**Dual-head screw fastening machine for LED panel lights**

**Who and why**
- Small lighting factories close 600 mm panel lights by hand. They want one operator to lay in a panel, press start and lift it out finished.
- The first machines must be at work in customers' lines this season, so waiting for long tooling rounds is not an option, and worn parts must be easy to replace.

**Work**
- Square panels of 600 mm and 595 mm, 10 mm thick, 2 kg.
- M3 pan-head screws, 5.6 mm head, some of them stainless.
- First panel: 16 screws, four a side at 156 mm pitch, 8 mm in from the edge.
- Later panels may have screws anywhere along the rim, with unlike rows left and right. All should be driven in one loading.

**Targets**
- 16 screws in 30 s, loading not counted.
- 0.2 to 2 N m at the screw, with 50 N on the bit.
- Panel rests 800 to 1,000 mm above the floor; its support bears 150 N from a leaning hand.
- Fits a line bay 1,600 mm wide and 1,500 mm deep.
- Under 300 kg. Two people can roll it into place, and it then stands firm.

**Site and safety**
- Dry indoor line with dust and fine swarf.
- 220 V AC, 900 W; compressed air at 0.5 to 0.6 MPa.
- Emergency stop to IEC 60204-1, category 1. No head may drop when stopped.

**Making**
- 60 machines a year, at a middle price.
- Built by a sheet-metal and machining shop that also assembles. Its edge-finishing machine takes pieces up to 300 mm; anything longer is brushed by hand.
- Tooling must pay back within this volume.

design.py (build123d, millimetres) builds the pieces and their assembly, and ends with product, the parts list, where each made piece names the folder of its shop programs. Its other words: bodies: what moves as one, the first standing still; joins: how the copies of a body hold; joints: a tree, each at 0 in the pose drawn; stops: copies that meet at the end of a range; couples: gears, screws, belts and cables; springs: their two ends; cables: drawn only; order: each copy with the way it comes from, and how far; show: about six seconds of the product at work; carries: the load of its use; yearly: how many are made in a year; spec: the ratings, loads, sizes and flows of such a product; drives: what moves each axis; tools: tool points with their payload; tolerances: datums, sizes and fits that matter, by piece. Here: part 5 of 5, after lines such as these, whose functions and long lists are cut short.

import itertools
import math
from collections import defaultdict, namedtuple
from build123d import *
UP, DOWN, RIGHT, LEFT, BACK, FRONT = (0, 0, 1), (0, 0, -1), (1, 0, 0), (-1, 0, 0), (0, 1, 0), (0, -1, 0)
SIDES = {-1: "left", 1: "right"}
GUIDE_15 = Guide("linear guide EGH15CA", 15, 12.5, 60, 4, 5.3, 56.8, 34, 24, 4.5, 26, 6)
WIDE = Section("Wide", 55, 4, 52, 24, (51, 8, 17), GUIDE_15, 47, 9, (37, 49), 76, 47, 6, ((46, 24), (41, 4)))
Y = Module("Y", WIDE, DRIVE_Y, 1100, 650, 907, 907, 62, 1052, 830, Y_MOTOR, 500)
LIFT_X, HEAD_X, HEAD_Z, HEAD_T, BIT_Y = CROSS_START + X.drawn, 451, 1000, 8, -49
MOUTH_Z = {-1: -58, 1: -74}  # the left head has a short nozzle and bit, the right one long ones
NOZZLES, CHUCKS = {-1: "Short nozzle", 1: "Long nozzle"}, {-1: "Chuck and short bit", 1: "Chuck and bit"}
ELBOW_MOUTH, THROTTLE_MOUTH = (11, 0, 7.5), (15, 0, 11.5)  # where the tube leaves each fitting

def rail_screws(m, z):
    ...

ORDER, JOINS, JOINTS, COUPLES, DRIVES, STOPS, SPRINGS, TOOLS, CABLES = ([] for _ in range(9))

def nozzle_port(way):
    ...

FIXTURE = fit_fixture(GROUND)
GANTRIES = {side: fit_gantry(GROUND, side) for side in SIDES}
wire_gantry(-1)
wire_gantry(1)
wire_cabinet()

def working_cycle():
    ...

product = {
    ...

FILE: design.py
    # Supply rails
    #   220 V AC, 10 A: inlet, breaker, console rocker, filter, terminals, then the drive supply and the logic supply.
    #   Earth: from the terminals, a lead of its own to the electrical plate, frame, deck, hood, floor, each wall panel and each door.
    #   220 V AC behind the two contactors, which lie in series: both screwdriver supplies; from each 32 V, 2.3 A to its screwdriver.
    #   48 V, 8.3 A, from the drive supply through the same two contactors, in 1.5 mm2: the braking clamp, which holds the rail
    #     under 54 V, and six 5 A slow fuses, one for each stepper drive of 7 A peak.
    #   24 V, 6.5 A, from the logic supply in 1.5 mm2 to the logic fuses: 1 A each for controller, sensors, fans and safety relay
    #     with its coils (leads of 0.14 mm2), 2 A each for presenters and output board (0.5 mm2).
    #   Air, 0.5 to 0.6 MPa: filter regulator, dump valve, manifold. Valves 1 and 2 work the feeds, 3 and 4 the ejectors, 5 the front
    #     and 6 the side pushers, through two Y unions each. Every cylinder port has a speed controller, set to the drive's speed.
    # Loads and inputs
    #   Y motors, 4 A, and their encoders: one drive each; a 4 x 0.75 mm2 lead and a screened lead through the deck.
    #   X motors, 4 A, and their encoders: one drive each; the same two leads through the Y chain.
    #   Z motors, 3 A, and their encoders: one drive each; the same two leads through both chains.
    #   Z brakes, 0.25 A: outputs 7 and 8 of the output board; a twin lead through both chains.
    #   Valves, 0.1 A: outputs 1 to 6 of the output board. Screwdrivers: their supplies, started by the controller.
    #   Home sensors, reed, vacuum and pressure switches, the six inner buttons, keypad and ports: controller inputs, a lead each.
    #   Presenters and fans: the logic fuses, a lead each; the screw-ready signals go on from there to the controller.
    # Stop circuit, category 1
    #   Stop buttons: in series on both channels of the safety relay.
    #   Its instant contacts: the quick-stop inputs of the six drives, with an input of the controller on the same contact; the dump valve, which vents all cylinders; and the presenters.
    #   Its contacts delayed by 0.2 s: one for each contactor's coil, and one for the output board, which lets the Z brakes close if the controller has not.
    #   The controller switches outputs 7 and 8 off 0.1 s after the stop, so that the Z brakes close before drive power is cut.
    #   Its reset: the two outer buttons, in series with the mirror contacts of both contactors.
    "cables": CABLES,
    "order": ORDER,
    "show": working_cycle(),
    "carries": [{"on": [FIXTURE], "newtons": 150}],
    "tolerances": {"Y body": {"features": [{"at": list(p), "d": GUIDE_15.screw, "position": 0.3} for p in rail_screws(Y, WIDE.seat - 3)]}},  # tapped in the set-up that mills the seats
    "spec": {
        "grams": 222000,
        "volts": 220,
        "watts": 900,
        "flows": [{"of": "air", "bar": 0.7, "in": g.head.point(0, BIT_Y, MOUTH_Z[side] + 1.5), "out": g.head.at(nozzle_port(way) * Pos(-3, 0, 0)).point(*ELBOW_MOUTH), "bore": 2}
                  for side, g in GANTRIES.items() for way in SIDES],  # suction
        "loads": [{"on": f"{chuck}-1", "newtons": 50, "way": list(UP)} for chuck in CHUCKS.values()],
    },
}
